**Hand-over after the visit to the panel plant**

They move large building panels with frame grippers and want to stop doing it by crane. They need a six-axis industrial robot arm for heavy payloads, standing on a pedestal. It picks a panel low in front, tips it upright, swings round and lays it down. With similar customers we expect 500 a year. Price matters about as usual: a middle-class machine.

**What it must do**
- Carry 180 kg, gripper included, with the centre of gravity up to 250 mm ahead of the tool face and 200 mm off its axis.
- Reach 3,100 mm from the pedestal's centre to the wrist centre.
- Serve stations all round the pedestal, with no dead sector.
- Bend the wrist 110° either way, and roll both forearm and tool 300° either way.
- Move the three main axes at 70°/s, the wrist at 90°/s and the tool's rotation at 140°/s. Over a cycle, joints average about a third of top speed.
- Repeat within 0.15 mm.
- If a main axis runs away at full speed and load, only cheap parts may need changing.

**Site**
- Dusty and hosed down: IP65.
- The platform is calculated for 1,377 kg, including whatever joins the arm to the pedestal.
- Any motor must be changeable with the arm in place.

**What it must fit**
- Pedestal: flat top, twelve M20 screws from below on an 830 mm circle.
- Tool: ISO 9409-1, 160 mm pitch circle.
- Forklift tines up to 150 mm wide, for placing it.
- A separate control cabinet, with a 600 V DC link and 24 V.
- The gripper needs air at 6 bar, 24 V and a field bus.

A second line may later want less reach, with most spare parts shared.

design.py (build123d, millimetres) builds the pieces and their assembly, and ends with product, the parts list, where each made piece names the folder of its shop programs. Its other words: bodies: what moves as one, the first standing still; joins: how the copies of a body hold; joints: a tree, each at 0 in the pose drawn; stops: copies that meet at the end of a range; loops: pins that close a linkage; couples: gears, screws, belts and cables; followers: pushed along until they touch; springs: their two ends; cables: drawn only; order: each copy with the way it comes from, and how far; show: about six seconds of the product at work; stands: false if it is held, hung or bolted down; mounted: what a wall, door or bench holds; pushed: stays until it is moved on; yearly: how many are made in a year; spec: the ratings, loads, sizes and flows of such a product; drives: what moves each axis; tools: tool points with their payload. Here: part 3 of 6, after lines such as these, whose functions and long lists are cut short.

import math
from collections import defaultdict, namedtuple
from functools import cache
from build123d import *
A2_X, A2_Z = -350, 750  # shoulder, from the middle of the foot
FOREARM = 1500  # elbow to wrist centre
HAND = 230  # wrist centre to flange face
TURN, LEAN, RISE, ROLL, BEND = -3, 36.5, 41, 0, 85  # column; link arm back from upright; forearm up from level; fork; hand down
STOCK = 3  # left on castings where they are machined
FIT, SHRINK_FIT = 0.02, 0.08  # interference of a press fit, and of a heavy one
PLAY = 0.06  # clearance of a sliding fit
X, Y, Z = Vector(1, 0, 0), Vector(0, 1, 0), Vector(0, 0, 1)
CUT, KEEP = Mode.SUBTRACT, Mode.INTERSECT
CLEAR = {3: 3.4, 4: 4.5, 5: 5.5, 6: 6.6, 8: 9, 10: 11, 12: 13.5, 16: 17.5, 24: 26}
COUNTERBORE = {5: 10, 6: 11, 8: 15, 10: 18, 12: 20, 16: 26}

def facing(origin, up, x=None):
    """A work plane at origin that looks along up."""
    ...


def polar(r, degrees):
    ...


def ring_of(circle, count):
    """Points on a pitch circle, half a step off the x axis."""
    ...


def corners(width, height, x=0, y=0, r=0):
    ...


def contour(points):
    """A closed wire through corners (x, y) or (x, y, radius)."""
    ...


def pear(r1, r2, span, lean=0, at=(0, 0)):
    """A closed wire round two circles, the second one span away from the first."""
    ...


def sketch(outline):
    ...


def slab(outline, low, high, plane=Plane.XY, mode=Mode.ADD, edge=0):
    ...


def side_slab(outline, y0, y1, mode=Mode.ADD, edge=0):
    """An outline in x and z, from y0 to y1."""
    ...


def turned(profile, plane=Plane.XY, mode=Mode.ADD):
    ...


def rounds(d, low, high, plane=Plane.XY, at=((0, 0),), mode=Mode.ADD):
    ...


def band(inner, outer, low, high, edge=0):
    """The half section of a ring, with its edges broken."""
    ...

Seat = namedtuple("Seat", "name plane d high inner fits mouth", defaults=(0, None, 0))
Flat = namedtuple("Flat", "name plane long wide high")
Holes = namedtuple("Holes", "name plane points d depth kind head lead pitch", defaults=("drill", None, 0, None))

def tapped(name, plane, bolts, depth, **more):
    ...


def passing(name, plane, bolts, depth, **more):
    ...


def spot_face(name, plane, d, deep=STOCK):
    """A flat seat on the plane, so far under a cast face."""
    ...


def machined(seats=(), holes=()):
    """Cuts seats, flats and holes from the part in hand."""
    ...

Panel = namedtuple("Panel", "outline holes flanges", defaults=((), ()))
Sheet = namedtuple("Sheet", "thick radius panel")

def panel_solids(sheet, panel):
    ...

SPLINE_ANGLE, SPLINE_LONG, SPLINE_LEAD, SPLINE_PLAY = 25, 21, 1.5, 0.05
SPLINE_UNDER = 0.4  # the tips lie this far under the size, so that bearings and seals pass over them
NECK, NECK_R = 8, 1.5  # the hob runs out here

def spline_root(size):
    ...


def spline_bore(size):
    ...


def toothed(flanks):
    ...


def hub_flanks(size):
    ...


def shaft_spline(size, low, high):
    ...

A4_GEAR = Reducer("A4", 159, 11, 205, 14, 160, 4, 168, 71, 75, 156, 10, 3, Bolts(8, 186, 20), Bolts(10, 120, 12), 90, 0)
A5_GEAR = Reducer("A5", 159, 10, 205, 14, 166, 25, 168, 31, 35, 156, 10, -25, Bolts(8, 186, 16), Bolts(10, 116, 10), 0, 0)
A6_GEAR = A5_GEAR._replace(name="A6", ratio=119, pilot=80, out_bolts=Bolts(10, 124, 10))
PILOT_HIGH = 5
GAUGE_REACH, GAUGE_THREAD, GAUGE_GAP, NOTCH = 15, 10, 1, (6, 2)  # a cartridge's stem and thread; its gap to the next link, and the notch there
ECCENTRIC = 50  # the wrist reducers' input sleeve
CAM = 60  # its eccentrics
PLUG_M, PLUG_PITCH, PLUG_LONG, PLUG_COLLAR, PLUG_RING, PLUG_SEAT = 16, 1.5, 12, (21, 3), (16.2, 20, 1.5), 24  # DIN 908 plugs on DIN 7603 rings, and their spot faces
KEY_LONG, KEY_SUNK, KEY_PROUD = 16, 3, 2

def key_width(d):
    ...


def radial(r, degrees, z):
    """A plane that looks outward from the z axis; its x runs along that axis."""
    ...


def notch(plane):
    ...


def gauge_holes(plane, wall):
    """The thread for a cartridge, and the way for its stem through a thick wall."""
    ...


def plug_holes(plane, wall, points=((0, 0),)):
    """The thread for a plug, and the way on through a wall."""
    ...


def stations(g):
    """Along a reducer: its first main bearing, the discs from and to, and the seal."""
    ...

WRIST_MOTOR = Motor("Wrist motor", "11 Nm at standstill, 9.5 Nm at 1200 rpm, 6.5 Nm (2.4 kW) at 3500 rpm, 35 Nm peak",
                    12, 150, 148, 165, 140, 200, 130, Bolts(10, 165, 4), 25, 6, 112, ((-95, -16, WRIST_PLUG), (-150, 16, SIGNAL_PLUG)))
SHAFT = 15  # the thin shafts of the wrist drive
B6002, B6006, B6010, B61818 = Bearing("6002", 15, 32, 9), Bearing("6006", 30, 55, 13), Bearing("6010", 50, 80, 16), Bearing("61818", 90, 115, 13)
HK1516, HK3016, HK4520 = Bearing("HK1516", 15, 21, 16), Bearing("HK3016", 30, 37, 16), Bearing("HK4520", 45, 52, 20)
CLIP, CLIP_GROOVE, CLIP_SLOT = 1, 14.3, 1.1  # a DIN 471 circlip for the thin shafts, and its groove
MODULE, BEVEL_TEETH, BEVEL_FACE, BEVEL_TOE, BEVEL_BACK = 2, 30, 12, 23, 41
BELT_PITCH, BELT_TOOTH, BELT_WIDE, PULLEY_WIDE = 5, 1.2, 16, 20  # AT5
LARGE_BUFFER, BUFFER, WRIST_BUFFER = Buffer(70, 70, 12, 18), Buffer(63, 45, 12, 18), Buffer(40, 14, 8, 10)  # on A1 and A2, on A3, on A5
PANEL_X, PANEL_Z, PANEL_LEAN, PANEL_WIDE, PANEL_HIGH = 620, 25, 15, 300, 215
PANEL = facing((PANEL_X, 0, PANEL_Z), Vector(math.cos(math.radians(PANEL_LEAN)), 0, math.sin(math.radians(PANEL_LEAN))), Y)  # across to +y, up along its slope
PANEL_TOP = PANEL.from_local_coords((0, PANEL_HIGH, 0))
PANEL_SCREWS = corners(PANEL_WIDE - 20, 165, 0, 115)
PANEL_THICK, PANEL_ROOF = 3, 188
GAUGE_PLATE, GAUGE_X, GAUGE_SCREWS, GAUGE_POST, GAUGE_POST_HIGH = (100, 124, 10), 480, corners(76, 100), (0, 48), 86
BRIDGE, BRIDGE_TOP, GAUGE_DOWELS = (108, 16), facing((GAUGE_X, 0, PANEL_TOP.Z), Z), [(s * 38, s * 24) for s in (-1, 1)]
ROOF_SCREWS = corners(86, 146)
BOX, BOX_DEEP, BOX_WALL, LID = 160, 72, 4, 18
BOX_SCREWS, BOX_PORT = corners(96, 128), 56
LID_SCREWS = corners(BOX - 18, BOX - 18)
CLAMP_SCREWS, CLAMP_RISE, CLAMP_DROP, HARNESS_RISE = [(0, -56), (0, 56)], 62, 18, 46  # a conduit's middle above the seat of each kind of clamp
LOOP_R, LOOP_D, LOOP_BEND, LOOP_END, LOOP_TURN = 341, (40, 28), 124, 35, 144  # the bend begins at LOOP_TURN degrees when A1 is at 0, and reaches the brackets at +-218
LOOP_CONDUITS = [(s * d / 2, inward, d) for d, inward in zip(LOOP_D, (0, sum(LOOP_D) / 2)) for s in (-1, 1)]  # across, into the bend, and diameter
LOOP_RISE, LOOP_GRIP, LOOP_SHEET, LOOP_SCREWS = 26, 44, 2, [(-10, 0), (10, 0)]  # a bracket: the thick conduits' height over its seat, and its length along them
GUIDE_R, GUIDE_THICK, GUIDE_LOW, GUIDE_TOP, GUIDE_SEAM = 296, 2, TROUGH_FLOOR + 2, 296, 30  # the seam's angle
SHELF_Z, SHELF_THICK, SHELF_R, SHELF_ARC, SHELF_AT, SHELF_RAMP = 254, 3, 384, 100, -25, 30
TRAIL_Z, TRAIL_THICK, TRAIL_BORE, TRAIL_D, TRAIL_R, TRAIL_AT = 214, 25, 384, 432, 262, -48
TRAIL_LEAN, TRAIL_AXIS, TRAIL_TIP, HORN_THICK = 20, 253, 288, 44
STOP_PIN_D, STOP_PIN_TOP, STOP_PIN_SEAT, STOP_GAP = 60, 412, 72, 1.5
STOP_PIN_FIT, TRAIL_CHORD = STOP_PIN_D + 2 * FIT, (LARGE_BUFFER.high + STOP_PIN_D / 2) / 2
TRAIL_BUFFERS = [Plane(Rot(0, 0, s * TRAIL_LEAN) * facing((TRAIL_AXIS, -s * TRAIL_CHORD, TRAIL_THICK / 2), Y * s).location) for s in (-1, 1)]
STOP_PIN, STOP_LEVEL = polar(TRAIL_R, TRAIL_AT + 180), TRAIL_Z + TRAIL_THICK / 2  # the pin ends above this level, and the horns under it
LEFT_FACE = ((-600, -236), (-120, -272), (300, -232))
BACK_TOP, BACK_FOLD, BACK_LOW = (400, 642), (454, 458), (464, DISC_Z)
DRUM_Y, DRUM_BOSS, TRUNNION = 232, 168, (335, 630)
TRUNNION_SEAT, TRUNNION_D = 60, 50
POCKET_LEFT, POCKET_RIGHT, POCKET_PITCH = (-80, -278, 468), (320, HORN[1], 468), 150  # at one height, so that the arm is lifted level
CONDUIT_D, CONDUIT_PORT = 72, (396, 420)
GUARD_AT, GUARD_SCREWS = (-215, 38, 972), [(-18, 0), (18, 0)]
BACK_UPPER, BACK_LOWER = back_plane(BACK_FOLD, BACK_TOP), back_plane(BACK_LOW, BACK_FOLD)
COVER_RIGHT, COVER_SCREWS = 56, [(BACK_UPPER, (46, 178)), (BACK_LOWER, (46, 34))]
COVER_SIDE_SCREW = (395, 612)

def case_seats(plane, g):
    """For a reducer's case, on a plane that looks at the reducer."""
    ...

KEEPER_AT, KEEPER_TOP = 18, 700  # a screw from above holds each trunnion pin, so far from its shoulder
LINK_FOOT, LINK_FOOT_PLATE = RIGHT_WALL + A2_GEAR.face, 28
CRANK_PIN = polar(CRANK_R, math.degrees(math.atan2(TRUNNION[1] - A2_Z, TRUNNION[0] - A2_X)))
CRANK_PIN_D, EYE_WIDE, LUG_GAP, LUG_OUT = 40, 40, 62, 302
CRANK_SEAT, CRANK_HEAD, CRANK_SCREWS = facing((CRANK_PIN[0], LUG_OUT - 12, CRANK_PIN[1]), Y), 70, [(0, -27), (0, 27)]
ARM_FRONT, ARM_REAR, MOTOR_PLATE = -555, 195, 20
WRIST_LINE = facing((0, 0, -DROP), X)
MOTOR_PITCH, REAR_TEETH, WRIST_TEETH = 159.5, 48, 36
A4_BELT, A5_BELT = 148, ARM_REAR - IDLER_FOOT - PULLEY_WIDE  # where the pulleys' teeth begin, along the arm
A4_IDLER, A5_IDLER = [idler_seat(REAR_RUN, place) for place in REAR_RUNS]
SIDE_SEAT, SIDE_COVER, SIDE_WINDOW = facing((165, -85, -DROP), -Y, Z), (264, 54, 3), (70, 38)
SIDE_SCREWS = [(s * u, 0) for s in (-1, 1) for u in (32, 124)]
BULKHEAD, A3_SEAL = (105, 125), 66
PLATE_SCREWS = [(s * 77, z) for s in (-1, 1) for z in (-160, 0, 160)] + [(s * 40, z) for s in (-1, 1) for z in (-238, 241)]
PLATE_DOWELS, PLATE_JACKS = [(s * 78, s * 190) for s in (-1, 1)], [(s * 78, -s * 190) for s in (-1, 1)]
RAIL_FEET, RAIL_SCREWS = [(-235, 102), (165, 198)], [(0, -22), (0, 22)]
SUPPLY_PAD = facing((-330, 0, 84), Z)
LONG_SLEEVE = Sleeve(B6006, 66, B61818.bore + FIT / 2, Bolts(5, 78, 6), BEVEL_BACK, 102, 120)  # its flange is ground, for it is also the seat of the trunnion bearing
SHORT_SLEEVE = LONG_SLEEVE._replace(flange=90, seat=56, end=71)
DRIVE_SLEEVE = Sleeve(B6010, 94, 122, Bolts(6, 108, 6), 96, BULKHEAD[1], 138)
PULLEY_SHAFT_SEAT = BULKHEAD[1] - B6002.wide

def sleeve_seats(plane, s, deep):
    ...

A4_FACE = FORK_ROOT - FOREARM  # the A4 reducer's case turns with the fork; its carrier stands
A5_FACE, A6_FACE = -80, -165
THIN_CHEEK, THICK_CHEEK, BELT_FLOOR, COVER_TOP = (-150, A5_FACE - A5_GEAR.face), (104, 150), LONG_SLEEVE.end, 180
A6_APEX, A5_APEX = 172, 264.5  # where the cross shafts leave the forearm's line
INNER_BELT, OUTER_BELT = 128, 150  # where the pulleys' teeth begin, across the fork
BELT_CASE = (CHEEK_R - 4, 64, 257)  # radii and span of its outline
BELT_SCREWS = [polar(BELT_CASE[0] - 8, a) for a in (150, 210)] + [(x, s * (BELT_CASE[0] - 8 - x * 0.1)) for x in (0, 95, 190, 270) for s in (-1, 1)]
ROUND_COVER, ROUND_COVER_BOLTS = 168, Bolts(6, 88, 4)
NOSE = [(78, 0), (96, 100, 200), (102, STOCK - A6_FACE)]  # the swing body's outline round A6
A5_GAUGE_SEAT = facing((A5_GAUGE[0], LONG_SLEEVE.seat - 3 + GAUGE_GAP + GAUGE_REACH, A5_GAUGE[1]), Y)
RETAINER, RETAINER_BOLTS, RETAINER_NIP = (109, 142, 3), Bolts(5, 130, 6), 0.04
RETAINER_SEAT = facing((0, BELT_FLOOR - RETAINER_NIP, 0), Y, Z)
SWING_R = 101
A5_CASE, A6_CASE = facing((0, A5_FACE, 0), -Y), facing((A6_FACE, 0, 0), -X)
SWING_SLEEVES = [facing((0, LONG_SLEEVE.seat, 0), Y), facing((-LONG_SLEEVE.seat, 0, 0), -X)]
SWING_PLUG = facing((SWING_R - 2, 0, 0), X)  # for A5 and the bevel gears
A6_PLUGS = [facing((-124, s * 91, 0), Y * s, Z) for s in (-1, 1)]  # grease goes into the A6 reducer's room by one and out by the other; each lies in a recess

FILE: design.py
SWING_SEATS = [*case_seats(A5_CASE, A5_GEAR), *case_seats(A6_CASE, A6_GEAR), *[s for p in SWING_SLEEVES for s in sleeve_seats(p, LONG_SLEEVE, 38)],
               *[Flat("plug's recess", p, 52, PLUG_SEAT + 2, 9) for p in A6_PLUGS]]
SWING_SEATS[0] = SWING_SEATS[0]._replace(high=24)
SWING_HOLES = [tapped("A5 case", A5_CASE, A5_GEAR.case_bolts, 18), tapped("A6 case", A6_CASE, A6_GEAR.case_bolts, 18),
               *[tapped("sleeve", p, LONG_SLEEVE.bolts, 14) for p in SWING_SLEEVES], spot_face("plug's seat", SWING_PLUG, PLUG_SEAT, 6),
               *[h for p in (SWING_PLUG, *A6_PLUGS) for h in plug_holes(p, 26)], notch(A5_GAUGE_SEAT.offset(-GAUGE_REACH - GAUGE_GAP))]


@cache
def swing_casting():
    across, along = facing((0, 0, 0), Y), facing((0, 0, 0), -X)
    seat, bore = LONG_SLEEVE.seat, A5_GEAR.spigot / 2 - STOCK
    with BuildPart() as swing:
        turned([(0, A5_FACE - STOCK), (SWING_R + 2, A5_FACE - STOCK), (SWING_R + 3, 30, 300), (SWING_R - 6, seat - 3, 24), (45, seat - 3), (45, seat + STOCK), (0, seat + STOCK)], across)
        turned([(0, 0), *NOSE, (0, -A6_FACE + STOCK)], along)
        turned([(0, A5_FACE - 30), (bore, A5_FACE - 30), (bore, A5_FACE + A5_GEAR.sunk + 1 - STOCK), (76, A5_FACE + A5_GEAR.sunk + 1 - STOCK), (77, seat - 26, 16), (0, seat - 26)], across, CUT)
        side_slab(corners(82, 116, -41, 0, 18), -50, 44, CUT, 8)  # cored, for an even wall
        turned([(0, seat + STOCK), (72, seat + STOCK, 8), (74, -A6_FACE - A6_GEAR.sunk - 1 + STOCK), (bore, -A6_FACE - A6_GEAR.sunk - 1 + STOCK), (bore, 200), (0, 200)], along, CUT)
        for p in SWING_SLEEVES:
            rounds(LONG_SLEEVE.outer - 2 * STOCK, -45, 10, p, mode=CUT)
    return swing.part


@cache
def make_swing_body():
    with BuildPart() as swing:
        add(swing_casting())
        machined(SWING_SEATS, SWING_HOLES)
    return swing.part


# ---------------------------------------------------------------- the wrist's drive
# Three tubes run inside each other from the motors to the wrist. Each is pressed on a stub at the rear, and its splined coupling slides on one at the front.
# They are drawn precision tubes, as wide as they can be: the inner one runs at 3500 rpm at most, and whirls at 4500 to 6000.
QUILL, QUILL_BORE, QUILL_HEAD, QUILL_END, HUB, HUB_BORE = 30, 17, 34, 38, B6010.bore, 33

CUP_NOSE = 20  # a needle cup takes its size from its seat, so it lies in a nose of this length, clear of keys and shrunk hubs
Tube = namedtuple("Tube", "outer bore rear front stub enters")  # the front stub's size, and how far it enters: the three splines meet one after another
OVERLAP, END_HEAD, FUNNEL, TUBE_FIT = 32, 8, 4.5, 0.05  # a coupling's length, its head, its lead-in and its press in the tube
# A shaft on needles is held endwise by oil-filled bronze washers. A circlip backs the last one, with a shim that is chosen to leave the end play.
THRUST_WASHER, END_PLAY, SHIM = 2, 0.1, 1
THRUST = THRUST_WASHER + END_PLAY
OUTER_TUBE = Tube(60, HUB, 92, -1066, 44, 24)
MIDDLE_TUBE = Tube(45, 40, OUTER_TUBE.rear - OVERLAP - CUP_NOSE - THRUST, -1030, QUILL, 28)
INNER_TUBE = Tube(35, 31, MIDDLE_TUBE.rear - OVERLAP - CUP_NOSE - THRUST, -983, SHAFT, 32)
MOTOR_FACE = ARM_REAR + MOTOR_PLATE
SHAFT_END = MOTOR_FACE + 22
BEVEL_KEY = (BEVEL_TOE + BEVEL_BACK) / 2
# A shaft from low to high: its keys' middles, the bore, steps (d, from, to) in a row, its needle cups, a spline at its low (-1) or high (1) end, and where its circlips begin.
Shaft = namedtuple("Shaft", "d low high keys bore steps cups spline clips", defaults=(0, (), None, 0, ()))
# The cups' size; how deep their seats go into the low and the high end. A deep seat has a second cup at its floor.
Cups = namedtuple("Cups", "bearing low high")
CHAMFER = 0.5
CUP_SEAT, HEAD = HK1516.wide + CHAMFER, (QUILL_HEAD, BEVEL_TOE - 2, BEVEL_TOE)
SHORT_BEVEL_SHAFT = Shaft(QUILL + FIT / 2, HEAD[1], INNER_BELT + PULLEY_WIDE, (BEVEL_KEY, INNER_BELT + PULLEY_WIDE / 2), 0, (HEAD,))
# The bevel quill's second cup must lie next to the A5 pulley, so that end is thick and takes its own pulley with a light press.
BEVEL_QUILL = SHORT_BEVEL_SHAFT._replace(low=BEVEL_TOE - CUP_NOSE, bore=QUILL_BORE, cups=Cups(HK1516, CUP_SEAT, CUP_SEAT), steps=(
    (QUILL - 1, BEVEL_TOE - CUP_NOSE, BEVEL_TOE), (QUILL_END - 1, LONG_SLEEVE.end, LONG_SLEEVE.end + 1), (QUILL_END + 4, LONG_SLEEVE.end + 1, INNER_BELT - 1), (QUILL_END, INNER_BELT - 1, INNER_BELT + PULLEY_WIDE)))
LONG_BEVEL_SHAFT = Shaft(QUILL + FIT / 2, HEAD[1], OUTER_BELT + PULLEY_WIDE, (BEVEL_KEY, OUTER_BELT + PULLEY_WIDE / 2), 0, (HEAD,))
A6_INPUT_SHAFT = Shaft(QUILL + FIT / 2, HEAD[1], LONG_SLEEVE.end + NECK + SPLINE_LONG, (BEVEL_KEY,), 0, (HEAD,), spline=1)
A5_STUB_END, A6_STUB_END = [t.front + t.enters + FOREARM - apex for t, apex in ((MIDDLE_TUBE, A5_APEX), (INNER_TUBE, A6_APEX))]
A5_STUB = Shaft(QUILL + FIT / 2, A6_APEX + BEVEL_BACK + THRUST - A5_APEX, A5_STUB_END, (BEVEL_KEY,), QUILL_BORE, (HEAD,), Cups(HK1516, CUP_SEAT, CUP_SEAT), 1)
A6_STUB = Shaft(SHAFT, BEVEL_TOE - 4, A6_STUB_END, (BEVEL_KEY,), spline=1, clips=(BEVEL_TOE - CLIP, A5_STUB_END + A5_APEX - A6_APEX + THRUST + SHIM))
A5_SHAFT = Shaft(SHAFT, A5_FACE + 7, OUTER_BELT + PULLEY_WIDE, (OUTER_BELT + PULLEY_WIDE / 2,), spline=-1, clips=(BEVEL_QUILL.low - THRUST - SHIM - CLIP,))
HUB_LOW, QUILL_LOW = [t.rear - OVERLAP - CUP_NOSE for t in (OUTER_TUBE, MIDDLE_TUBE)]
A4_HUB = Shaft(HUB + FIT / 2, HUB_LOW, A4_BELT + PULLEY_WIDE, (A4_BELT + PULLEY_WIDE / 2,), HUB_BORE, ((HUB - 3, HUB_LOW, HUB_LOW + CUP_NOSE), (57, OUTER_TUBE.rear, DRIVE_SLEEVE.start)),
               Cups(HK3016, DRIVE_SLEEVE.end - 4 - HUB_LOW, 0))
A5_QUILL = Shaft(QUILL, QUILL_LOW, A5_BELT + PULLEY_WIDE, (A5_BELT + PULLEY_WIDE / 2,), QUILL_BORE, ((QUILL - 1, QUILL_LOW, QUILL_LOW + CUP_NOSE),), Cups(HK1516, CUP_SEAT, 0))
REAR_CLIP = A5_QUILL.high + THRUST + SHIM  # behind it each of the three motors' shafts has a ball bearing in the motor plate
A6_SHAFT = Shaft(SHAFT, INNER_TUBE.rear - OVERLAP, SHAFT_END, (), spline=1, clips=(REAR_CLIP,))
A4_PULLEY_SHAFT, A5_PULLEY_SHAFT = [A6_SHAFT._replace(d=SHAFT + FIT / 2, low=PULLEY_SHAFT_SEAT - 1, keys=(z + PULLEY_WIDE / 2,)) for z in (A4_BELT, A5_BELT)]
SHAFTS = {"A4 hub": A4_HUB, "A5 quill": A5_QUILL, "A6 shaft": A6_SHAFT, "A4 pulley shaft": A4_PULLEY_SHAFT, "A5 pulley shaft": A5_PULLEY_SHAFT,
          "A5 stub": A5_STUB, "A6 stub": A6_STUB, "A5 shaft": A5_SHAFT, "Bevel quill": BEVEL_QUILL, "Long bevel shaft": LONG_BEVEL_SHAFT,
          "Short bevel shaft": SHORT_BEVEL_SHAFT, "A6 input shaft": A6_INPUT_SHAFT}
A4_NEEDLES = 59  # in the A4 reducer's input: a third bearing for the A5 stub
LIP_SEAL = (QUILL, 50, 7)  # in each sleeve that leads from a gear room to the belts
TIGHT = {SHAFT: SHAFT - 0.025, QUILL: QUILL - FIT, QUILL_END: QUILL_END - 0.015, HUB: HUB - FIT}  # bores of the keyed pulleys and gears, which go on warm
SHRUNK = {SHAFT: SHAFT - 0.025, QUILL: QUILL - 0.04}  # bores of the tubes' rear ends, which drive by their grip
PULLEYS = {  # teeth, bore, length of the hub, flanged
    "A4 motor pulley": (REAR_TEETH, TIGHT[SHAFT], A4_BELT - BULKHEAD[1], True), "A4 tube pulley": (REAR_TEETH, TIGHT[HUB], A4_BELT - DRIVE_SLEEVE.end, False),
    "A5 motor pulley": (REAR_TEETH, TIGHT[SHAFT], A5_BELT - BULKHEAD[1], True), "A5 tube pulley": (REAR_TEETH, TIGHT[QUILL], A5_BELT - A4_HUB.high - THRUST, False),
    "A5 wrist pulley": (WRIST_TEETH, TIGHT[QUILL], OUTER_BELT - LONG_SLEEVE.end, True), "A5 input pulley": (WRIST_TEETH, TIGHT[SHAFT], 1, False),
    "A6 wrist pulley": (WRIST_TEETH, TIGHT[QUILL], INNER_BELT - LONG_SLEEVE.end, True), "A6 trunnion pulley": (WRIST_TEETH, TIGHT[QUILL_END], 1, False)}


def from_spline(s, *distances):
    """Places along a shaft, so far from its splined end."""
    return [(s.high if s.spline > 0 else s.low) - s.spline * z for z in distances]


def shaft_d(s, z):
    return next((d for d, a, b in s.steps if a <= z <= b), s.d)


def shaft_end(s, way):
    """From the body of a shaft out to its low (-1) or high (1) end, (r, z)."""
    end = s.high if way > 0 else s.low
    r, tip = shaft_d(s, end) / 2, (round(s.d) - SPLINE_UNDER) / 2
    steps = [(r, SPLINE_LONG + NECK), (tip, SPLINE_LONG), (tip, SPLINE_LEAD), (tip - SPLINE_LEAD, 0)] if s.spline == way else [(r, CHAMFER), (r - CHAMFER, 0)]
    return [(u, end - way * v) for u, v in steps]


def shaft_outside(s):
    """From the low end to the high end, (r, z). The step up from a nose is a lead-in."""
    points = []
    for z in sorted({z for _, *ends in s.steps for z in ends} - {s.low, s.high}):
        before, after = shaft_d(s, z - 0.1) / 2, shaft_d(s, z + 0.1) / 2
        points += [(before, z - 2 * (before < s.d / 2)), (after, z)]
    return [*shaft_end(s, -1)[::-1], *points, *shaft_end(s, 1)]


def clip_grooves(s):
    return [(z + (CLIP - CLIP_SLOT) / 2, z + (CLIP + CLIP_SLOT) / 2) for z in s.clips]


def spline_neck(s):
    """Its diameter, and where it begins and ends."""
    return round(spline_root(round(s.d)) - 0.2, 1), *sorted(from_spline(s, SPLINE_LONG - NECK_R, SPLINE_LONG + NECK))


def shaft_inside(s):
    if not s.bore:
        return [(0, s.low), (0, s.high)]
    seat, r, c = s.cups.bearing.outer / 2, s.bore / 2, CHAMFER
    a, b = s.low + s.cups.low, s.high - s.cups.high
    return [(seat + c, s.low), (seat, s.low + c), (seat, a), (r, a), *([(r, b), (seat, b), (seat, s.high - c), (seat + c, s.high)] if s.cups.high else [(r, b)])]


def key_plane(s, z):
    """The floor of a keyway; its x runs along the shaft."""
    return facing((round(shaft_d(s, z)) / 2 - KEY_SUNK, 0, z), X, Z)


@cache
def make_shaft(s):
    with BuildPart() as shaft:
        turned([*shaft_outside(s), *shaft_inside(s)[::-1]])
        for z in s.keys:
            slab(corners(KEY_LONG, key_width(s.d), r=key_width(s.d) / 2), 0, KEY_SUNK + 1, key_plane(s, z), CUT)
        for groove in clip_grooves(s):
            turned(band(CLIP_GROOVE, s.d + 1, *groove), mode=CUT)
        if s.spline:
            d, a, b = spline_neck(s)
            turned([(s.d, a), (s.d, b), (d / 2, b, NECK_R), (d / 2, a, NECK_R)], mode=CUT)
            shaft_spline(round(s.d), *sorted(from_spline(s, -1, SPLINE_LONG + 1)))
    return shaft.part


def tube_seats(t):
    """At the front and at the rear: the tube's end, the way into it, the bore there and its depth. The outer tube sits right on its hub."""
    rear = (t.rear, -1, t.bore - TUBE_FIT, OVERLAP + 2) if t is OUTER_TUBE else (t.rear - END_HEAD, -1, t.bore, OVERLAP - END_HEAD + 2)
    return (t.front + END_HEAD, 1, t.bore, OVERLAP - END_HEAD + 2), rear


@cache
def make_drive_tube(t):
    with BuildPart() as tube:
        turned(band(t.bore - 1, t.outer, *(seat[0] for seat in tube_seats(t))))
        for z, way, d, deep in tube_seats(t):
            rounds(d, *sorted((z, z + way * deep)), mode=CUT)
    return tube.part


def tube_end_profiles(t, splined):
    """Outside and inside; z runs from the head's face into the tube."""
    head, seat, c = t.outer / 2, (t.bore + TUBE_FIT) / 2, CHAMFER
    r, lead = (spline_bore(t.stub) / 2, FUNNEL) if splined else (SHRUNK[t.stub] / 2, c)
    return ([(head - c, 0), (head, c), (head, END_HEAD), (seat, END_HEAD), (seat, OVERLAP - 1), (seat - c, OVERLAP)],
            [(r + lead, 0), (r, lead), (r, OVERLAP - c), (r + c, OVERLAP)])


@cache
def make_tube_end(t, splined):
    outside, inside = tube_end_profiles(t, splined)
    with BuildPart() as end:
        turned([*outside, *inside[::-1]])
        if splined:
            slab(toothed(hub_flanks(t.stub)), 0, OVERLAP, mode=CUT)
    return end.part


@cache
def make_a4_sleeve():
    """The A4 reducer's hollow input, with its spline."""
    end, tip, seat = OUTER_TUBE.front + OUTER_TUBE.enters - A4_FACE, (OUTER_TUBE.stub - SPLINE_UNDER) / 2, A4_NEEDLES + HK3016.wide
    shoulder = end - SPLINE_LONG - NECK
    with BuildPart() as sleeve:
        turned([(HK3016.outer / 2, A4_GEAR.start), (ECCENTRIC / 2, A4_GEAR.start), (ECCENTRIC / 2, shoulder - 2), (tip, shoulder), (tip, end - SPLINE_LEAD), (tip - SPLINE_LEAD, end),
                (HUB_BORE / 2, end), (HUB_BORE / 2, seat), (HK3016.outer / 2, seat)])
        turned(band(ECCENTRIC - 2, CAM, stations(A4_GEAR)[1] + PLAY, stations(A4_GEAR)[2] - PLAY))
        shaft_spline(OUTER_TUBE.stub, shoulder + 2, end + 1)
    return sleeve.part


def sleeve_outside(s):
    c, r = CHAMFER, s.flange / 2
    return [(s.outer / 2 - 1, s.start), (s.outer / 2, s.start + 1), (s.outer / 2, s.seat), (r - c, s.seat), (r, s.seat + c), (r, s.end - c), (r - c, s.end)]


def sleeve_bores(s):
    """Both bearings are pressed on their shaft, and have C3 clearance. The first is a push fit in a seat of J6, and the second slides in one of G6; each stops on a shoulder."""
    return s.bearing.outer, s.bearing.outer + FIT


def sleeve_inside(s):
    (r, free), w, c = [d / 2 for d in sleeve_bores(s)], s.bearing.wide, CHAMFER
    return [(r + c, s.start), (r, s.start + c), (r, s.start + w), (r - 2.5, s.start + w), (r - 2.5, s.end - w), (free, s.end - w), (free, s.end - c), (free + c, s.end)]


def sleeve_holes(s):
    return [passing("flange screws", Plane.XY.offset(s.end), s.bolts, s.end - s.seat + 0.5, head=(COUNTERBORE[5] - 0.5, 7) if s is SHORT_SLEEVE else None)]


@cache
def make_sleeve(s):
    with BuildPart() as sleeve:
        turned([*sleeve_outside(s), *sleeve_inside(s)[::-1]])
        machined(holes=sleeve_holes(s))
    return sleeve.part


# The plate for the three wrist motors; its y runs up the arm's rear face.
PLATE_OUTLINE = corners(176, 504, r=24)
MOTOR_PLACES = [(0, k * MOTOR_PITCH) for k in (-1, 0, 1)]  # A4, A6, A5
PLATE_TOP = Plane.XY.offset(MOTOR_PLATE)
# The plate slides off its dowels and off the three bearings, which stay on their shafts; two screws in PLATE_JACKS break its sealant
PLATE_BEARING = REAR_CLIP + CLIP - ARM_REAR  # from the plate's inside to those bearings
PLATE_BORE, PLATE_IDLER = PLATE_BEARING + B6002.wide + 0.4, tuple(WRIST_LINE.to_local_coords(A5_IDLER.origin))[:2]
PLATE_SEATS = [*[Seat("motor pilot", facing((*p, MOTOR_PLATE - PILOT_HIGH), Z), WRIST_MOTOR.spigot + PLAY, PILOT_HIGH, 0, "bore") for p in MOTOR_PLACES],
               *[Seat("bearing seat", facing((*p, PLATE_BORE), -Z), B6002.outer + FIT, PLATE_BORE, 0, "bore", PLATE_BORE) for p in MOTOR_PLACES]]
PLATE_HOLES = [Holes("to the arm", PLATE_TOP, PLATE_SCREWS, CLEAR[8], MOTOR_PLATE, head=(COUNTERBORE[8], 9)),
               Holes("shaft room", PLATE_TOP.offset(-PILOT_HIGH), MOTOR_PLACES, 27, MOTOR_PLATE - PILOT_HIGH - PLATE_BORE + 1, "blind"),
               Holes("dowels", facing((0, 0, 0), -Z), [(x, -y) for x, y in PLATE_DOWELS], 8 + PLAY / 2, MOTOR_PLATE, "ream"),
               Holes("motors", PLATE_TOP, [(x + u, y + v) for x, y in MOTOR_PLACES for u, v in ring_of(*WRIST_MOTOR.bolts[1:])], 10, MOTOR_PLATE, "tap through"),
               Holes("idler and jacks", PLATE_TOP, [PLATE_IDLER, *PLATE_JACKS], 8, MOTOR_PLATE, "tap through")]


@cache
def make_motor_plate():
    with BuildPart() as plate:
        slab(PLATE_OUTLINE, 0, MOTOR_PLATE)
        machined(PLATE_SEATS, PLATE_HOLES)
    return plate.part


BELT_COVER_RIM = 8
BELT_COVER_SEATS = [Flat("joint face", facing((115, 0, 0), -Z), 440, 200, STOCK + 1)]
BELT_COVER_HOLES = [Holes("rim screws", Plane.XY.offset(BELT_COVER_RIM + 2), BELT_SCREWS, CLEAR[6], BELT_COVER_RIM + 3, head=(12, 2), lead=8)]


@cache
def belt_cover_casting():
    big, small, span = BELT_CASE
    high = COVER_TOP - THICK_CHEEK[1]
    with BuildPart() as cover:
        loft([Plane.XY.offset(z) * sketch(pear(big - less, small - less, span)) for z, less in ((-STOCK, 0), (BELT_COVER_RIM + 2, 0.5), (BELT_COVER_RIM + 4, 13), (high - 4, 16), (high, 22))], ruled=True)
        loft([Plane.XY.offset(z) * sketch(pear(big - less, small - less, span)) for z, less in ((-STOCK, 19), (high - 6, 22))], ruled=True, mode=CUT)
    return cover.part


@cache
def make_belt_cover():
    with BuildPart() as cover:
        add(belt_cover_casting())
        machined(BELT_COVER_SEATS, BELT_COVER_HOLES)
    return cover.part


ROUND_COVER_HIGH = 12
ROUND_COVER_OUTSIDE = [(ROUND_COVER / 2 - CHAMFER, 0), (ROUND_COVER / 2, CHAMFER), (ROUND_COVER / 2, 5), (ROUND_COVER / 2 - 3, 8), (ROUND_COVER / 2 - 26, ROUND_COVER_HIGH)]
ROUND_COVER_HOLES = [passing("screws", Plane.XY.offset(ROUND_COVER_HIGH), ROUND_COVER_BOLTS, ROUND_COVER_HIGH, head=(14, 7))]


@cache
def make_round_cover():
    with BuildPart() as cover:
        turned([*ROUND_COVER_OUTSIDE, (0, ROUND_COVER_HIGH), (0, 0)])
        machined(holes=ROUND_COVER_HOLES)
    return cover.part


# The tool flange: ISO 9409-1, pitch circle 160, eleven M10, a 10 H7 pin hole and a 100 H7 centring bore.
FLANGE_D, FLANGE_THICK, FLANGE_CIRCLE, FLANGE_CENTRE = 200, HAND + A6_FACE - A6_GEAR.face, 160, 100
FLANGE_OUTSIDE = [(FLANGE_D / 2 - 1, 0), (FLANGE_D / 2, 1), (FLANGE_D / 2, FLANGE_THICK - 1), (FLANGE_D / 2 - 1, FLANGE_THICK)]
FLANGE_INSIDE = [(A6_GEAR.pilot / 2 + 0.6, 0), ((A6_GEAR.pilot + PLAY) / 2, 0.6), ((A6_GEAR.pilot + PLAY) / 2, FLANGE_THICK - 10), (FLANGE_CENTRE / 2, FLANGE_THICK - 10),
                 (FLANGE_CENTRE / 2, FLANGE_THICK - 1), (FLANGE_CENTRE / 2 + 1, FLANGE_THICK)]
FLANGE_FACE, FLANGE_SUNK = Plane.XY.offset(FLANGE_THICK), 14
A6_GAUGE, BRACKET_THICK = 45, 6  # degrees round A6: two screws of the reducer's case hold the bracket of its gauge
FLANGE_HOLES = [passing("A6 carrier", FLANGE_FACE, A6_GEAR.out_bolts, FLANGE_THICK, head=(COUNTERBORE[10], FLANGE_SUNK)),
                Holes("tool screws", FLANGE_FACE, [polar(FLANGE_CIRCLE / 2, 30 * k) for k in range(1, 12)], 10, 17, "tap"),
                Holes("tool pin", FLANGE_FACE, [(FLANGE_CIRCLE / 2, 0)], 10, FLANGE_THICK, "ream"), notch(radial(FLANGE_D / 2, A6_GAUGE, FLANGE_THICK / 2))]


@cache
def make_tool_flange():
    with BuildPart() as flange:
        turned([*FLANGE_OUTSIDE, *FLANGE_INSIDE[::-1]])
        machined(holes=FLANGE_HOLES)
    return flange.part


# ---------------------------------------------------------------- counterbalance: origin between the trunnions, z toward the crank pin, x up
DRUM_D, DRUM_BORE, DRUM_REAR, DRUM_FRONT = 318, 298, -205, 365
TIE_SCREWS, JACK_SCREWS = corners(170, 304), corners(174, 174)
END_OUTLINE = [(-185, 0, 150), (-94, -166, 13), (94, -166, 13), (185, 0, 150), (94, 166, 13), (-94, 166, 13)]
REAR_PLATE, FRONT_PLATE, SPRING_SUNK = 12, 25, 5
ROD_D, ROD_THREAD, GUIDE_D, GUIDE_END, BUSH_WALL, GUIDE_BUSH, TRUNNION_LONG = 45, 33, 70, 128, 2.5, 30, 20
PISTON_D, PISTON_BACK, PISTON_FACE, PISTON_HUB, NUT_SEAT = 278, -199, -177, -140, -165  # with the rod right in
EYE_SHANK, EYE_THREAD = 88, 36
Spring = namedtuple("Spring", "outer wire coils free")
# The springs are hot-coiled from 52CrMoV4, one right-handed and one left-handed, with ground ends, and are shot-peened and set
OUTER_SPRING, INNER_SPRING = Spring(270, 28, 8, 720), Spring(204, 22, 10.5, 700)  # 93 N/mm together, from 15 kN to 36 kN at full stroke


def crank_reach(lean):
    """From the trunnions to the crank pin, in the column's x and z, with the link arm leaning back so far."""
    c, s = polar(1, lean)
    return A2_X + CRANK_PIN[0] * c + CRANK_PIN[1] * s - TRUNNION[0], A2_Z - CRANK_PIN[0] * s + CRANK_PIN[1] * c - TRUNNION[1]


def drum_place(lean):
    return Pos(TRUNNION[0], DRUM_Y, TRUNNION[1]) * Rot(0, math.degrees(math.atan2(*crank_reach(lean))), 0)


ROD_IN = math.hypot(*crank_reach(0))
ROD_OUT = math.hypot(*crank_reach(LEAN)) - ROD_IN
SPRING_FITTED = DRUM_FRONT + SPRING_SUNK - PISTON_FACE - ROD_OUT
SPRING_PILOT = INNER_SPRING.outer - 2 * INNER_SPRING.wire - 2
DRUM_ENDS = [facing((0, 0, DRUM_FRONT), Z), facing((0, 0, DRUM_REAR), -Z)]
DRUM_SIDES = [facing((0, s * DRUM_BOSS, 0), Y * s) for s in (-1, 1)]
DRUM_SEATS = [*[Seat("end face", p, 390, STOCK + 1, DRUM_BORE - 20) for p in DRUM_ENDS], *[Seat("trunnion boss", p, 110, STOCK + 1) for p in DRUM_SIDES]]
DRUM_HOLES = [*[Holes("end plate", p, TIE_SCREWS, 12, 30, "tap") for p in DRUM_ENDS],
              Holes("trunnion bushes, in line", DRUM_SIDES[1], [(0, 0)], TRUNNION_D + 2 * BUSH_WALL, 2 * DRUM_BOSS + 1, "ream")]


@cache
def drum_casting():
    r, inner = DRUM_D / 2, DRUM_BORE / 2
    with BuildPart() as drum:
        turned([(inner, DRUM_REAR - STOCK), (r, DRUM_REAR - STOCK), (r, -30, 2), (r + 7, -27, 3), (r + 7, 27, 3), (r, 30, 2), (r, DRUM_FRONT + STOCK), (inner, DRUM_FRONT + STOCK),
                (inner, 50), (inner - 6, 35), (inner - 6, -35), (inner, -50)])
        for x, y in TIE_SCREWS:
            slab(pear(13, 14, 10, math.degrees(math.atan2(-y, -x)), (x, y)), DRUM_REAR - STOCK, DRUM_FRONT + STOCK)
        for p in DRUM_SIDES:
            rounds(90, -18, STOCK, p)
    return drum.part


@cache
def make_drum():
    with BuildPart() as drum:
        add(drum_casting())
        machined(DRUM_SEATS, DRUM_HOLES)
    return drum.part


# The four inner screws close the holes through which the springs are jacked for service.
DRUM_COVER, DRUM_COVER_SCREWS = (164, 2), [(-68, 0), (68, 0)]  # over the hand hole for the piston's nut
REAR_PLATE_HOLES = [Holes("jacking holes", Plane.XY.offset(REAR_PLATE), JACK_SCREWS, 12, REAR_PLATE, "tap through"),
                    Holes("cover", Plane.XY.offset(REAR_PLATE), DRUM_COVER_SCREWS, 8, REAR_PLATE, "tap through")]
REAR_PLATE_SHEET = Sheet(REAR_PLATE, 0, Panel(END_OUTLINE, [(0, 0, 100), *((*p, CLEAR[12]) for p in TIE_SCREWS)]))


@cache
def make_plate(name):
    """A piece of sheet, with the holes that are drilled in it afterwards."""
    sheet, holes = SHEETS[name]
    with BuildPart() as plate:
        add(panel_solids(sheet, sheet.panel))
        machined(holes=holes)
    return plate.part


FRONT_TOP = Plane.XY.offset(FRONT_PLATE)  # this side looks into the drum
FRONT_SEATS = [Seat("spring seat", FRONT_TOP.offset(-SPRING_SUNK), OUTER_SPRING.outer + 2, SPRING_SUNK, SPRING_PILOT), Seat("guide bore", Plane.XY.offset(-0.5), GUIDE_D, FRONT_PLATE + 0.5, 0, "bore")]
FRONT_HOLES = [Holes("to the drum", FRONT_TOP, TIE_SCREWS, CLEAR[12], FRONT_PLATE)]


@cache
def make_front_plate():
    with BuildPart() as plate:
        slab(END_OUTLINE, 0, FRONT_PLATE)
        machined(FRONT_SEATS, FRONT_HOLES)
    return plate.part


def stepped(*steps):
    """(d, from, to) in a row as points (r, z)."""
    return [p for d, a, b in steps for p in ((d / 2, a), (d / 2, b))]


def eased_in(points, way=-1, c=CHAMFER):
    """Chamfers both ends of an outside (-1) or a bore (1)."""
    (r0, z0), (r1, z1) = points[0], points[-1]
    return [(r0 + way * c, z0), (r0, z0 + c), *points[1:-1], (r1, z1 - c), (r1 + way * c, z1)]


GUIDE_FRONT, GUIDE_SEAT = DRUM_FRONT + FRONT_PLATE, ROD_D + 2 * BUSH_WALL
ROD_SHOULDER = ROD_IN - EYE_SHANK
PIN_HEAD = 10
# Round pieces, outside and inside, each from its low end to its high end.
ROUNDS = {
    "Rod guide": (eased_in(stepped((GUIDE_D, GUIDE_END, DRUM_FRONT - 8), (GUIDE_D + 8, DRUM_FRONT - 8, DRUM_FRONT), (GUIDE_D + SHRINK_FIT, DRUM_FRONT, GUIDE_FRONT))),
                  eased_in(stepped((GUIDE_SEAT, GUIDE_END, GUIDE_END + GUIDE_BUSH + 1), (GUIDE_SEAT - 2, GUIDE_END + GUIDE_BUSH + 1, GUIDE_FRONT - GUIDE_BUSH - 1), (GUIDE_SEAT, GUIDE_FRONT - GUIDE_BUSH - 1, GUIDE_FRONT)), 1)),
    "Piston": (eased_in(stepped((PISTON_D, PISTON_BACK, PISTON_FACE), (SPRING_PILOT, PISTON_FACE, PISTON_HUB)), c=1),
               eased_in(stepped((80, PISTON_BACK, NUT_SEAT), (ROD_THREAD + 0.2, NUT_SEAT, PISTON_HUB)), 1)),
    "Piston rod": (eased_in(stepped((ROD_THREAD, NUT_SEAT - 30, PISTON_HUB - 4), (ROD_THREAD - 3, PISTON_HUB - 4, PISTON_HUB), (ROD_D, PISTON_HUB, ROD_SHOULDER),
                                    (ROD_THREAD - 3, ROD_SHOULDER, ROD_SHOULDER + 4), (ROD_THREAD, ROD_SHOULDER + 4, ROD_SHOULDER + EYE_THREAD)), c=1.5), None),
    "Trunnion pin": (eased_in(stepped((TRUNNION_D - PLAY, -TRUNNION_LONG, 0), (TRUNNION_SEAT - PLAY / 2, 0, 48)), c=1), None),
    "Crank pin": (eased_in(stepped((CRANK_PIN_D - PLAY / 2, LINK_FOOT + 10 - CRANK_SEAT.origin.Y, 0), (CRANK_HEAD, 0, PIN_HEAD)), c=1), None),
    "Stop pin": (eased_in(stepped((STOP_PIN_D - 0.5, STOP_LEVEL + STOP_GAP - STOP_PIN_TOP, -STOP_PIN_SEAT), (STOP_PIN_FIT, -STOP_PIN_SEAT, 0), (STOP_PIN_D + 8, 0, PIN_HEAD)), c=1), None),
    "Gauge post": (eased_in(stepped((8, -10, -2), (6, -2, 0), (20, 0, GAUGE_POST_HIGH)), c=0.8), None)}
# The counterbalance's pins slide in and out by a handle in their end, and screws hold them
ROUND_HOLES = {
    "Trunnion pin": [Holes("for a handle", Plane.XY.offset(48), [(0, 0)], 12, 16, "tap"), Holes("keeper", radial(TRUNNION_SEAT / 2, 0, KEEPER_AT), [(0, 0)], 8, 18, "tap")],
    "Crank pin": [Holes("for a handle", Plane.XY.offset(PIN_HEAD), [(0, 0)], 12, 20, "tap"), Holes("screws", Plane.XY.offset(PIN_HEAD), CRANK_SCREWS, CLEAR[6], PIN_HEAD)],
    "Gauge post": [notch(Plane.XY.offset(GAUGE_POST_HIGH))]}


@cache
def make_round(name):
    outside, inside = ROUNDS[name]
    with BuildPart() as piece:
        turned([*outside, *(inside or [(0, outside[0][1]), (0, outside[-1][1])])[::-1]])
        machined(holes=ROUND_HOLES.get(name, ()))
    return piece.part


@cache
def make_spring(s):
    with BuildPart() as spring:
        turned(band(s.outer - 2 * s.wire, s.outer, 0, SPRING_FITTED))
    return spring.part


@cache
def make_rod_eye():
    """The crank pin lies along y at the origin."""
    pin = facing((0, 0, 0), Y)
    with BuildPart() as eye:
        turned(band(0, 88, -EYE_WIDE / 2, EYE_WIDE / 2, 3), pin)
        rounds(52, -LUG_GAP / 2 + 1, LUG_GAP / 2 - 1, pin)
        rounds(50, -EYE_SHANK, -30)
        rounds(CRANK_PIN_D + FIT, -50, 50, pin, mode=CUT)
        rounds(ROD_THREAD, -EYE_SHANK, EYE_THREAD + 4 - EYE_SHANK, mode=CUT)
    return eye.part


# ---------------------------------------------------------------- covers, brackets and boxes
COVER_THICK, GUARD_THICK = 1.5, 4


def rear_cover():
    left, r = LEFT_FACE[2][1], COVER_THICK
    high, low = math.dist(BACK_FOLD, BACK_TOP), math.dist(BACK_LOW, BACK_FOLD)
    crease = math.degrees(math.acos(BACK_UPPER.z_dir.dot(BACK_LOWER.z_dir)))
    wide, e, short, foot = COVER_RIGHT - left - r, left + r, 84, r * math.tan(math.radians(crease / 2))
    (_, upper_screw), (_, (across, up)) = COVER_SCREWS
    port = BACK_LOWER.to_local_coords(Vector(CONDUIT_PORT[0], 0, CONDUIT_PORT[1]))
    screw = BACK_UPPER.to_local_coords(Vector(COVER_SIDE_SCREW[0], 0, COVER_SIDE_SCREW[1]))
    tab = Panel([(0, 0), (short - 3, 0), (short - 2, 130, 4), (-9, 130, 4), (-20, 8, 3), (0, 8)], [(low - port.Y - 3, -port.Z - r, CONDUIT_D - 6)])
    lower = Panel([(0, 0), (wide, 0), (wide, 3), (wide, short), (0, low - 2)], [(COVER_RIGHT - across, low - up - foot, CLEAR[6])],
                  [((wide, 3), (wide, short), -90, Panel([(short - 3 - p[0], *p[1:]) for p in tab.outline[::-1]], [(short - 3 - u, v, d) for u, v, d in tab.holes]))])
    strip = Panel([(0, 0), (high - 26, 0), (high - 26, 24, 4), (0, 24, 4)], [(screw.Y - 26, -screw.Z - r, CLEAR[6])])
    return Sheet(COVER_THICK, r, Panel([(e, foot), (COVER_RIGHT, foot), (COVER_RIGHT, high, 3), (e, high), (e, 26)], [(*upper_screw, CLEAR[6])],
                               [((e, foot), (COVER_RIGHT, foot), -crease, lower), ((e, high), (e, 26), -90, strip)]))


AIR_PORT, CAPPED_PORTS, BUS_PORT, BIG_PORT, EARTH = (-60, 170), [(-5, 170), (80, 115), (0, 38)], (42, 170), (12, 105), (108, 24)
PORT_THREAD, PORT_HOLE, BIG_PORT_D, LOCK_NUT = 20, 20.5, 44, (24, 4)
PANEL_PORTS, FLANGED_PORTS, FLANGE_SOCKET = [AIR_PORT, *CAPPED_PORTS[1:]], [CAPPED_PORTS[0], BUS_PORT], (30, 5, corners(22, 22))  # those two have a square flange behind the panel
TERMINAL_THICK, TERMINAL_LONG, TERMINAL_D = 1, 26, 8
PANEL_EDGE = PANEL_HIGH - PANEL_THICK * math.tan(math.radians(45 - PANEL_LEAN / 2))
ROOF = Plane(PANEL.location.inverse() * Pos(0, 0, PANEL_TOP.Z + PANEL_THICK))
POCKET_LONG, POCKET_PLATE, POCKET_LOW, POCKET_HIGH, POCKET_WIDE, POCKET_LIP = 420, 8, -24, 140, 140, 70  # a channel, open below, for tines up to 150 wide
RAIL_Y, RAIL_THICK, RAIL_BEND, HOSE_Y = -170, 8, 14, -162
HOLDERS = [((-328, 218), 18), ((118, 326), 0)]  # middle in the arm's x and z, and slope
HOLDER_LONG, HOLDER_D, HOLDER_SCREWS = 116, 138, [(-18, -88), (18, -88)]
VALVE_AT, VALVE_SCREWS = (-172, 112), [(0, -15), (0, 15)]
TOP_CLAMP = facing((-345, 160, RAIL_FEET[0][1] + RAIL_THICK), Z, Y)  # in the sector of the arm that the link arm never sweeps
SUPPLY_PORTS, SUPPLY_THICK, SUPPLY_BEND = [(-100, 118), (-150, 66), (-176, 14), (-178, -40)], 8, 12
RAIL_PLANE = facing((0, RAIL_Y, 0), -Y)
SUPPLY_PLANE = facing((SUPPLY_PAD.origin.X + 20 + SUPPLY_BEND, 0, 0), X)
A6_GAUGE_SEAT = radial(FLANGE_D / 2 + GAUGE_GAP + GAUGE_REACH, 0, A6_GEAR.face - A6_GEAR.thick + FLANGE_THICK / 2)


def on_holder(holder, point):
    (x, z), slope = holder
    c, s = polar(1, slope)
    return x + point[0] * c - point[1] * s, z + point[0] * s + point[1] * c

def hose_rail():
    (xa, za), (xb, zb) = [(x, z + RAIL_THICK + RAIL_BEND) for x, z in RAIL_FEET]
    reach = 38 - RAIL_Y - RAIL_BEND
    foot = Panel([(0, 0), (44, 0), (44, reach, 6), (0, reach, 6)], [(22, y - RAIL_Y - RAIL_BEND, CLEAR[8]) for _, y in RAIL_SCREWS])
    far, ahead = TOP_CLAMP.origin.Y - RAIL_Y - RAIL_BEND, 22 + xa - TOP_CLAMP.origin.X
    bar = Panel([(0, 0), (44, 0), (44, reach - 10, 20), (56, reach + 14, 20), (56, far - 52, 30), (90, far - 18, 30), (ahead + 70, far - 18, 6), (ahead + 70, far + 18, 6), (50, far + 18, 10),
                 (12, far - 26, 20), (12, reach + 14, 20), (0, reach - 10, 20)],  # it steps aside for the block of the A3 buffer
                [*foot.holes, *((ahead + u, far, CLEAR[8]) for _, u in CLAMP_SCREWS)])
    front, rear = HOLDERS
    outline = [(xa - 22, za), (xa + 22, za), (xa + 22, za + 10, 4), (xa + 34, za + 10, 4), (xa + 34, 80, 6), (-140, 80, 10), (-140, 166, 20), (60, 222, 100), (xb - 22, 222),
               (xb - 22, zb), (xb + 22, zb), (xb + 22, 254, 8), (*on_holder(rear, (-70, -72)), 60), (*on_holder(front, (80, -72)), 60),
               (*on_holder(front, (-36, -72)), 6), (*on_holder(front, (-36, -102)), 6), (xa - 22, za + 14, 4)]
    holes = [(*on_holder(h, p), CLEAR[8]) for h in HOLDERS for p in HOLDER_SCREWS]
    return Sheet(RAIL_THICK, RAIL_BEND, Panel(outline, holes, [((x - 22, z), (x + 22, z), -90, panel) for x, z, panel in ((xa, za, bar), (xb, zb, foot))]))


def supply_plate():
    z = SUPPLY_PAD.origin.Z + SUPPLY_THICK + SUPPLY_BEND
    foot = Panel([(0, 0), (76, 0), (76, 38, 5), (0, 38, 5)], [(38 + y, 20, CLEAR[8]) for _, y in RAIL_SCREWS])
    outline = [(-38, z), (38, z), (38, 140, 10), (-112, 146, 30), (-205, 50, 60), (-212, -30, 100), (-190, -130, 100), (-160, -225, 14), (-110, -215, 14), (-140, -60, 130), (-112, 44, 60), (-48, z + 12, 4), (-38, z + 12, 3)]
    return Sheet(SUPPLY_THICK, SUPPLY_BEND, Panel(outline, [], [((-38, z), (38, z), -90, foot)]))


def gauge_bracket():
    """It lies on the A6 case's flange, with x outward; its leg stands beside the tool flange."""
    t, (u, v) = BRACKET_THICK, polar(A6_GEAR.case_bolts.circle / 2, 180 / A6_GEAR.case_bolts.count)
    bend, long = A6_GAUGE_SEAT.origin.X - 2 * t, A6_GAUGE_SEAT.origin.Z - 2 * t + 11
    outline = [(81, -28, 2), (100, -28, 4), (bend - 2, -12, 2), (bend, -12), (bend, 12), (bend - 2, 12, 2), (100, 28, 4), (81, 28, 2), (86, 0, 60)]
    return Sheet(t, t, Panel(outline, [(u, s * v, CLEAR[8]) for s in (-1, 1)], [((bend, -12), (bend, 12), 90, Panel([(0, 0), (24, 0), (24, long, 6), (0, long, 6)]))]))


def trailing_stop():
    root = math.sqrt((TRAIL_D / 2) ** 2 - TRAIL_CHORD ** 2)
    finger = [Vector(u, -s * TRAIL_CHORD).rotate(Axis.Z, s * TRAIL_LEAN) for s in (-1, 1) for u in (root, TRAIL_TIP)[::-s]]
    return Sheet(TRAIL_THICK, 0, Panel(Wire([*Wire.make_polygon(finger, close=False).edges(), Edge.make_three_point_arc(finger[-1], (-TRAIL_D / 2, 0), finger[0])]), [(0, 0, TRAIL_BORE)]))


def loop_bracket():
    """A channel; the edges of its holes snap into the conduits' grooves."""
    t, half = LOOP_SHEET, LOOP_GRIP / 2 - 2 * LOOP_SHEET
    low, thin = LOOP_RISE - 2 * t, sum(LOOP_D) / 2
    side = [(32, 0), (32, 2), (LOOP_D[0] + 1, low - 8, 10), (LOOP_D[0] + 1, low + 9, 10), (LOOP_D[1] + 1, low + thin + 16, 14)]
    leg = Panel([(32 + s * u, *rest) for s in (1, -1) for u, *rest in side[::s]], [(32 + u, low + v, d - 4) for u, v, d in LOOP_CONDUITS])
    return Sheet(t, t, Panel(corners(2 * half, 64), [(*p, CLEAR[6]) for p in LOOP_SCREWS], [((s * half, -s * 32), (s * half, s * 32), 90, leg) for s in (-1, 1)]))


def loop_shelf():
    """A sector about +x, with a ramp folded down at each end."""
    inner, wide = GUIDE_R + GUIDE_THICK, SHELF_R - GUIDE_R - GUIDE_THICK - 4
    arcs = [[polar(r, way * k * SHELF_ARC / 2) for k in (-1, 0, 1)] for r, way in ((SHELF_R, 1), (inner, -1))]
    outline = Wire([e for a, b in zip(arcs, arcs[::-1]) for e in (Edge.make_three_point_arc(*a), Edge.make_line(a[-1], b[0]))])
    ramp = Panel([(0, 0), (wide, 0), (wide, SHELF_RAMP, 8), (0, SHELF_RAMP, 8)])
    return Sheet(SHELF_THICK, SHELF_THICK, Panel(outline, [], [(*[polar(r, s * SHELF_ARC / 2) for r in (SHELF_R, SHELF_R - wide)[::s]], -20, ramp) for s in (-1, 1)]))


def bearing_retainer():
    gauge = RETAINER_SEAT.to_local_coords(A5_GAUGE_SEAT.origin)
    outline = Face(Wire.make_circle(RETAINER[1] / 2)) - Face(Wire.make_circle(10, Plane((gauge.X, gauge.Y, 0))))
    return Sheet(RETAINER[2], 0, Panel(outline.faces()[0].outer_wire(), [(0, 0, RETAINER[0]), *((*p, CLEAR[5]) for p in ring_of(*RETAINER_BOLTS[1:]))]))


def fork_pocket():
    half = POCKET_LONG / 2
    lip = Panel([(0, 0), (POCKET_LONG, 0), (POCKET_LONG, POCKET_LIP, 10), (0, POCKET_LIP, 10)])
    top = Panel(corners(POCKET_LONG, POCKET_WIDE, half, POCKET_WIDE / 2), [contour(corners(110, 60, half + u, POCKET_WIDE / 2, 12)) for u in (-90, 90)],
                [((POCKET_LONG, POCKET_WIDE), (0, POCKET_WIDE), 90, lip)])
    return Sheet(POCKET_PLATE, POCKET_PLATE, Panel([(18 - half, POCKET_LOW, 8), (half - 18, POCKET_LOW, 8), (half, 26, 8), (half, POCKET_HIGH), (-half, POCKET_HIGH), (-half, 26, 8)],
                                                   [pear(CLEAR[16] / 2, 14, 30, 180, (k * POCKET_PITCH, 0)) for k in (-1, 0, 1)], [((half, POCKET_HIGH), (-half, POCKET_HIGH), 90, top)]))


def panel_roof():
    """Its two skirts follow the tops of the boxes."""
    long = PANEL_ROOF - 8
    skirt = [(0, 0), (long, 0), (long, 12, 3), (0, 12 + long * math.tan(math.radians(PANEL_LEAN)), 3)]
    return Panel([(0, 0), (PANEL_WIDE, 0), (PANEL_WIDE, 8), (PANEL_WIDE, PANEL_ROOF), (0, PANEL_ROOF), (0, 8)], [],
                 [((PANEL_WIDE, 8), (PANEL_WIDE, PANEL_ROOF), -90, Panel(skirt)), ((0, PANEL_ROOF), (0, 8), -90, Panel([(long - p[0], *p[1:]) for p in skirt[::-1]]))])


SHEETS = {
    "Rear cover": (rear_cover(), []),
    "Trailing stop": (trailing_stop(), [Holes("buffer", p, [(0, 0)], LARGE_BUFFER.m, LARGE_BUFFER.stud + 3, "tap") for p in TRAIL_BUFFERS]),
    "Loop bracket": (loop_bracket(), []), "Loop shelf": (loop_shelf(), []), "Bearing retainer": (bearing_retainer(), []),
    "Side cover": (Sheet(SIDE_COVER[2], 0, Panel(corners(*SIDE_COVER[:2], r=9), [(*p, CLEAR[5]) for p in SIDE_SCREWS])), []),
    "Gauge bracket": (gauge_bracket(), gauge_holes(A6_GAUGE_SEAT, BRACKET_THICK)),
    "Connector panel": (Sheet(PANEL_THICK, PANEL_THICK, Panel(
        [(-PANEL_WIDE / 2, 0, 3), (PANEL_WIDE / 2, 0, 3), (PANEL_WIDE / 2, PANEL_EDGE), (-PANEL_WIDE / 2, PANEL_EDGE)], [*((*p, CLEAR[8]) for p in PANEL_SCREWS), (*BIG_PORT, BIG_PORT_D), (*EARTH, CLEAR[6]),
        *((*p, PORT_HOLE) for p in PANEL_PORTS + FLANGED_PORTS), *((x + u, y + v, CLEAR[3]) for x, y in FLANGED_PORTS for u, v in FLANGE_SOCKET[2])], [((PANEL_WIDE / 2, PANEL_EDGE), (-PANEL_WIDE / 2, PANEL_EDGE), PANEL_LEAN - 90, panel_roof())])),
        [Holes(name, ROOF, [(GAUGE_X + u, v) for u, v in points], d, PANEL_THICK) for name, points, d in (("gauge plate", GAUGE_SCREWS + GAUGE_DOWELS, 9), ("roof", ROOF_SCREWS, CLEAR[6]))]),
    "Gauge plate": (Sheet(GAUGE_PLATE[2], 0, Panel(corners(*GAUGE_PLATE[:2], r=4))),
                    [Holes("post", Plane.XY.offset(GAUGE_PLATE[2]), [GAUGE_POST], 8, GAUGE_PLATE[2], "tap through"),
                     Holes("screws", Plane.XY.offset(GAUGE_PLATE[2]), GAUGE_SCREWS, CLEAR[6], GAUGE_PLATE[2]),
                     Holes("dowels", Plane.XY.offset(GAUGE_PLATE[2]), GAUGE_DOWELS, 6, GAUGE_PLATE[2], "ream")]),
    "Pocket plate": (fork_pocket(), []),
    "Cable guard": (Sheet(GUARD_THICK, GUARD_THICK, Panel(corners(90, 78, 0, 19), [(*p, CLEAR[6]) for p in GUARD_SCREWS], [((45, -20), (45, 58), -30, Panel([(0, 0), (78, 0), (78, 78, 8), (0, 78, 8)]))])), []),
    "Drum end plate": (REAR_PLATE_SHEET, REAR_PLATE_HOLES),
    "Drum cover": (Sheet(DRUM_COVER[1], 0, Panel(Wire.make_circle(DRUM_COVER[0] / 2), [(*p, CLEAR[8]) for p in DRUM_COVER_SCREWS])), []),
    "Hose rail": (hose_rail(), [Holes("valve block", Plane.XY.offset(RAIL_THICK), [(VALVE_AT[0] + u, VALVE_AT[1] + v) for u, v in VALVE_SCREWS], 6, RAIL_THICK, "tap through")]),
    "Supply plate": (supply_plate(), [Holes("ports", Plane.XY.offset(SUPPLY_THICK), SUPPLY_PORTS, PORT_THREAD, SUPPLY_THICK, "tap through", pitch=1)])}


# The two junction boxes: z = 0 is the floor's underside, the rear wall looks to +x.
BOX_REAR = facing((BOX / 2, 0, BOX_DEEP / 2 + 2), X)
X30_SCREWS, X30_CUTOUT, X30_PITCH = corners(130, 32), (112, 34), 17.5
X31, X32, BOX_EARTH = (-42, 0), (38, 0), (62, -16)  # along the data box's rear wall
BOARD, BOARD_SCREWS, BOARD_RISE, BOARD_THICK = (132, 104), corners(122, 94), 20, 1.6
BOARD_WINDOW, RESOLVER_PLUGS, DATA_PLUGS = 36, [(x, y) for x in (-54, 54) for y in (-26, 0, 26)], [(28, X31[0]), (28, X32[0])]

# Where each motor's cables pass the floor of their box, A1 to A6: (x, y, d).
POWER_ENTRY = [(*polar(16, 120 * k + 60 * (k > 2)), 10 if k > 2 else 16) for k in range(6)]
RESOLVER_ENTRY = [(x / 6, y * 0.35, 7) for x, y in RESOLVER_PLUGS]
ENTRY_DEEP, ENTRY_SQUEEZE = 12, 1.3


@cache
def make_box(side):
    with BuildPart() as box:
        slab(corners(BOX, BOX, r=7), 0, BOX_DEEP)
        slab(corners(BOX - 2 * BOX_WALL, BOX - 2 * BOX_WALL, r=4), BOX_WALL, BOX_DEEP, mode=CUT)
        rounds(14, 0, BOX_DEEP, at=LID_SCREWS)
        rounds(6, BOX_DEEP - 18, BOX_DEEP, at=LID_SCREWS, mode=CUT)
        rounds(CLEAR[6], 0, BOX_WALL, at=BOX_SCREWS, mode=CUT)
        rounds(BOX_PORT, 0, BOX_WALL, mode=CUT)
        if side < 0:
            rounds(10, -BOX_WALL - 8, -BOX_WALL, BOX_REAR, X30_SCREWS)
            slab(corners(*X30_CUTOUT, r=2), -BOX_WALL - 1, 1, BOX_REAR, CUT)
            rounds(4, -BOX_WALL - 6, 0, BOX_REAR, X30_SCREWS, CUT)
        else:
            rounds(12, -18, -BOX_WALL, BOX_REAR, [BOX_EARTH])
            rounds(6, -18, 0, BOX_REAR, [BOX_EARTH], CUT)
            rounds(PORT_HOLE, -BOX_WALL - 1, 1, BOX_REAR, [X31, X32], CUT)
            rounds(3, 0, BOX_WALL, at=BOARD_SCREWS, mode=CUT)
    return box.part


@cache
def make_cable_entry(side):
    """A rubber plug through the box's floor and into the base, with a hole for each cable."""
    r = BOX_PORT / 2
    with BuildPart() as entry:
        turned([(0, -ENTRY_DEEP), (r - 1, -ENTRY_DEEP), (r + ENTRY_SQUEEZE, 4 - ENTRY_DEEP), (r + ENTRY_SQUEEZE, BOX_WALL), (r + 5, BOX_WALL), (r + 4, BOX_WALL + 2), (0, BOX_WALL + 2)])
        for x, y, d in POWER_ENTRY if side < 0 else RESOLVER_ENTRY:
            rounds(d, -ENTRY_DEEP, BOX_WALL + 2, at=[(x, y)], mode=CUT)
    return entry.part


@cache
def make_ring_terminal():
    """The lead comes from +x."""
    with BuildPart() as terminal:
        slab(pear(6, TERMINAL_D / 2 - 1, 14), 0, TERMINAL_THICK)
        rounds(TERMINAL_D, 12, TERMINAL_LONG, facing((0, 0, TERMINAL_D / 2), X))
        rounds(6.4, 0, TERMINAL_THICK, mode=CUT)
    return terminal.part


TEE_BRANCH = facing((0, 0, 20), Vector(*polar(1, 215)), Z).offset(22)  # its mouth
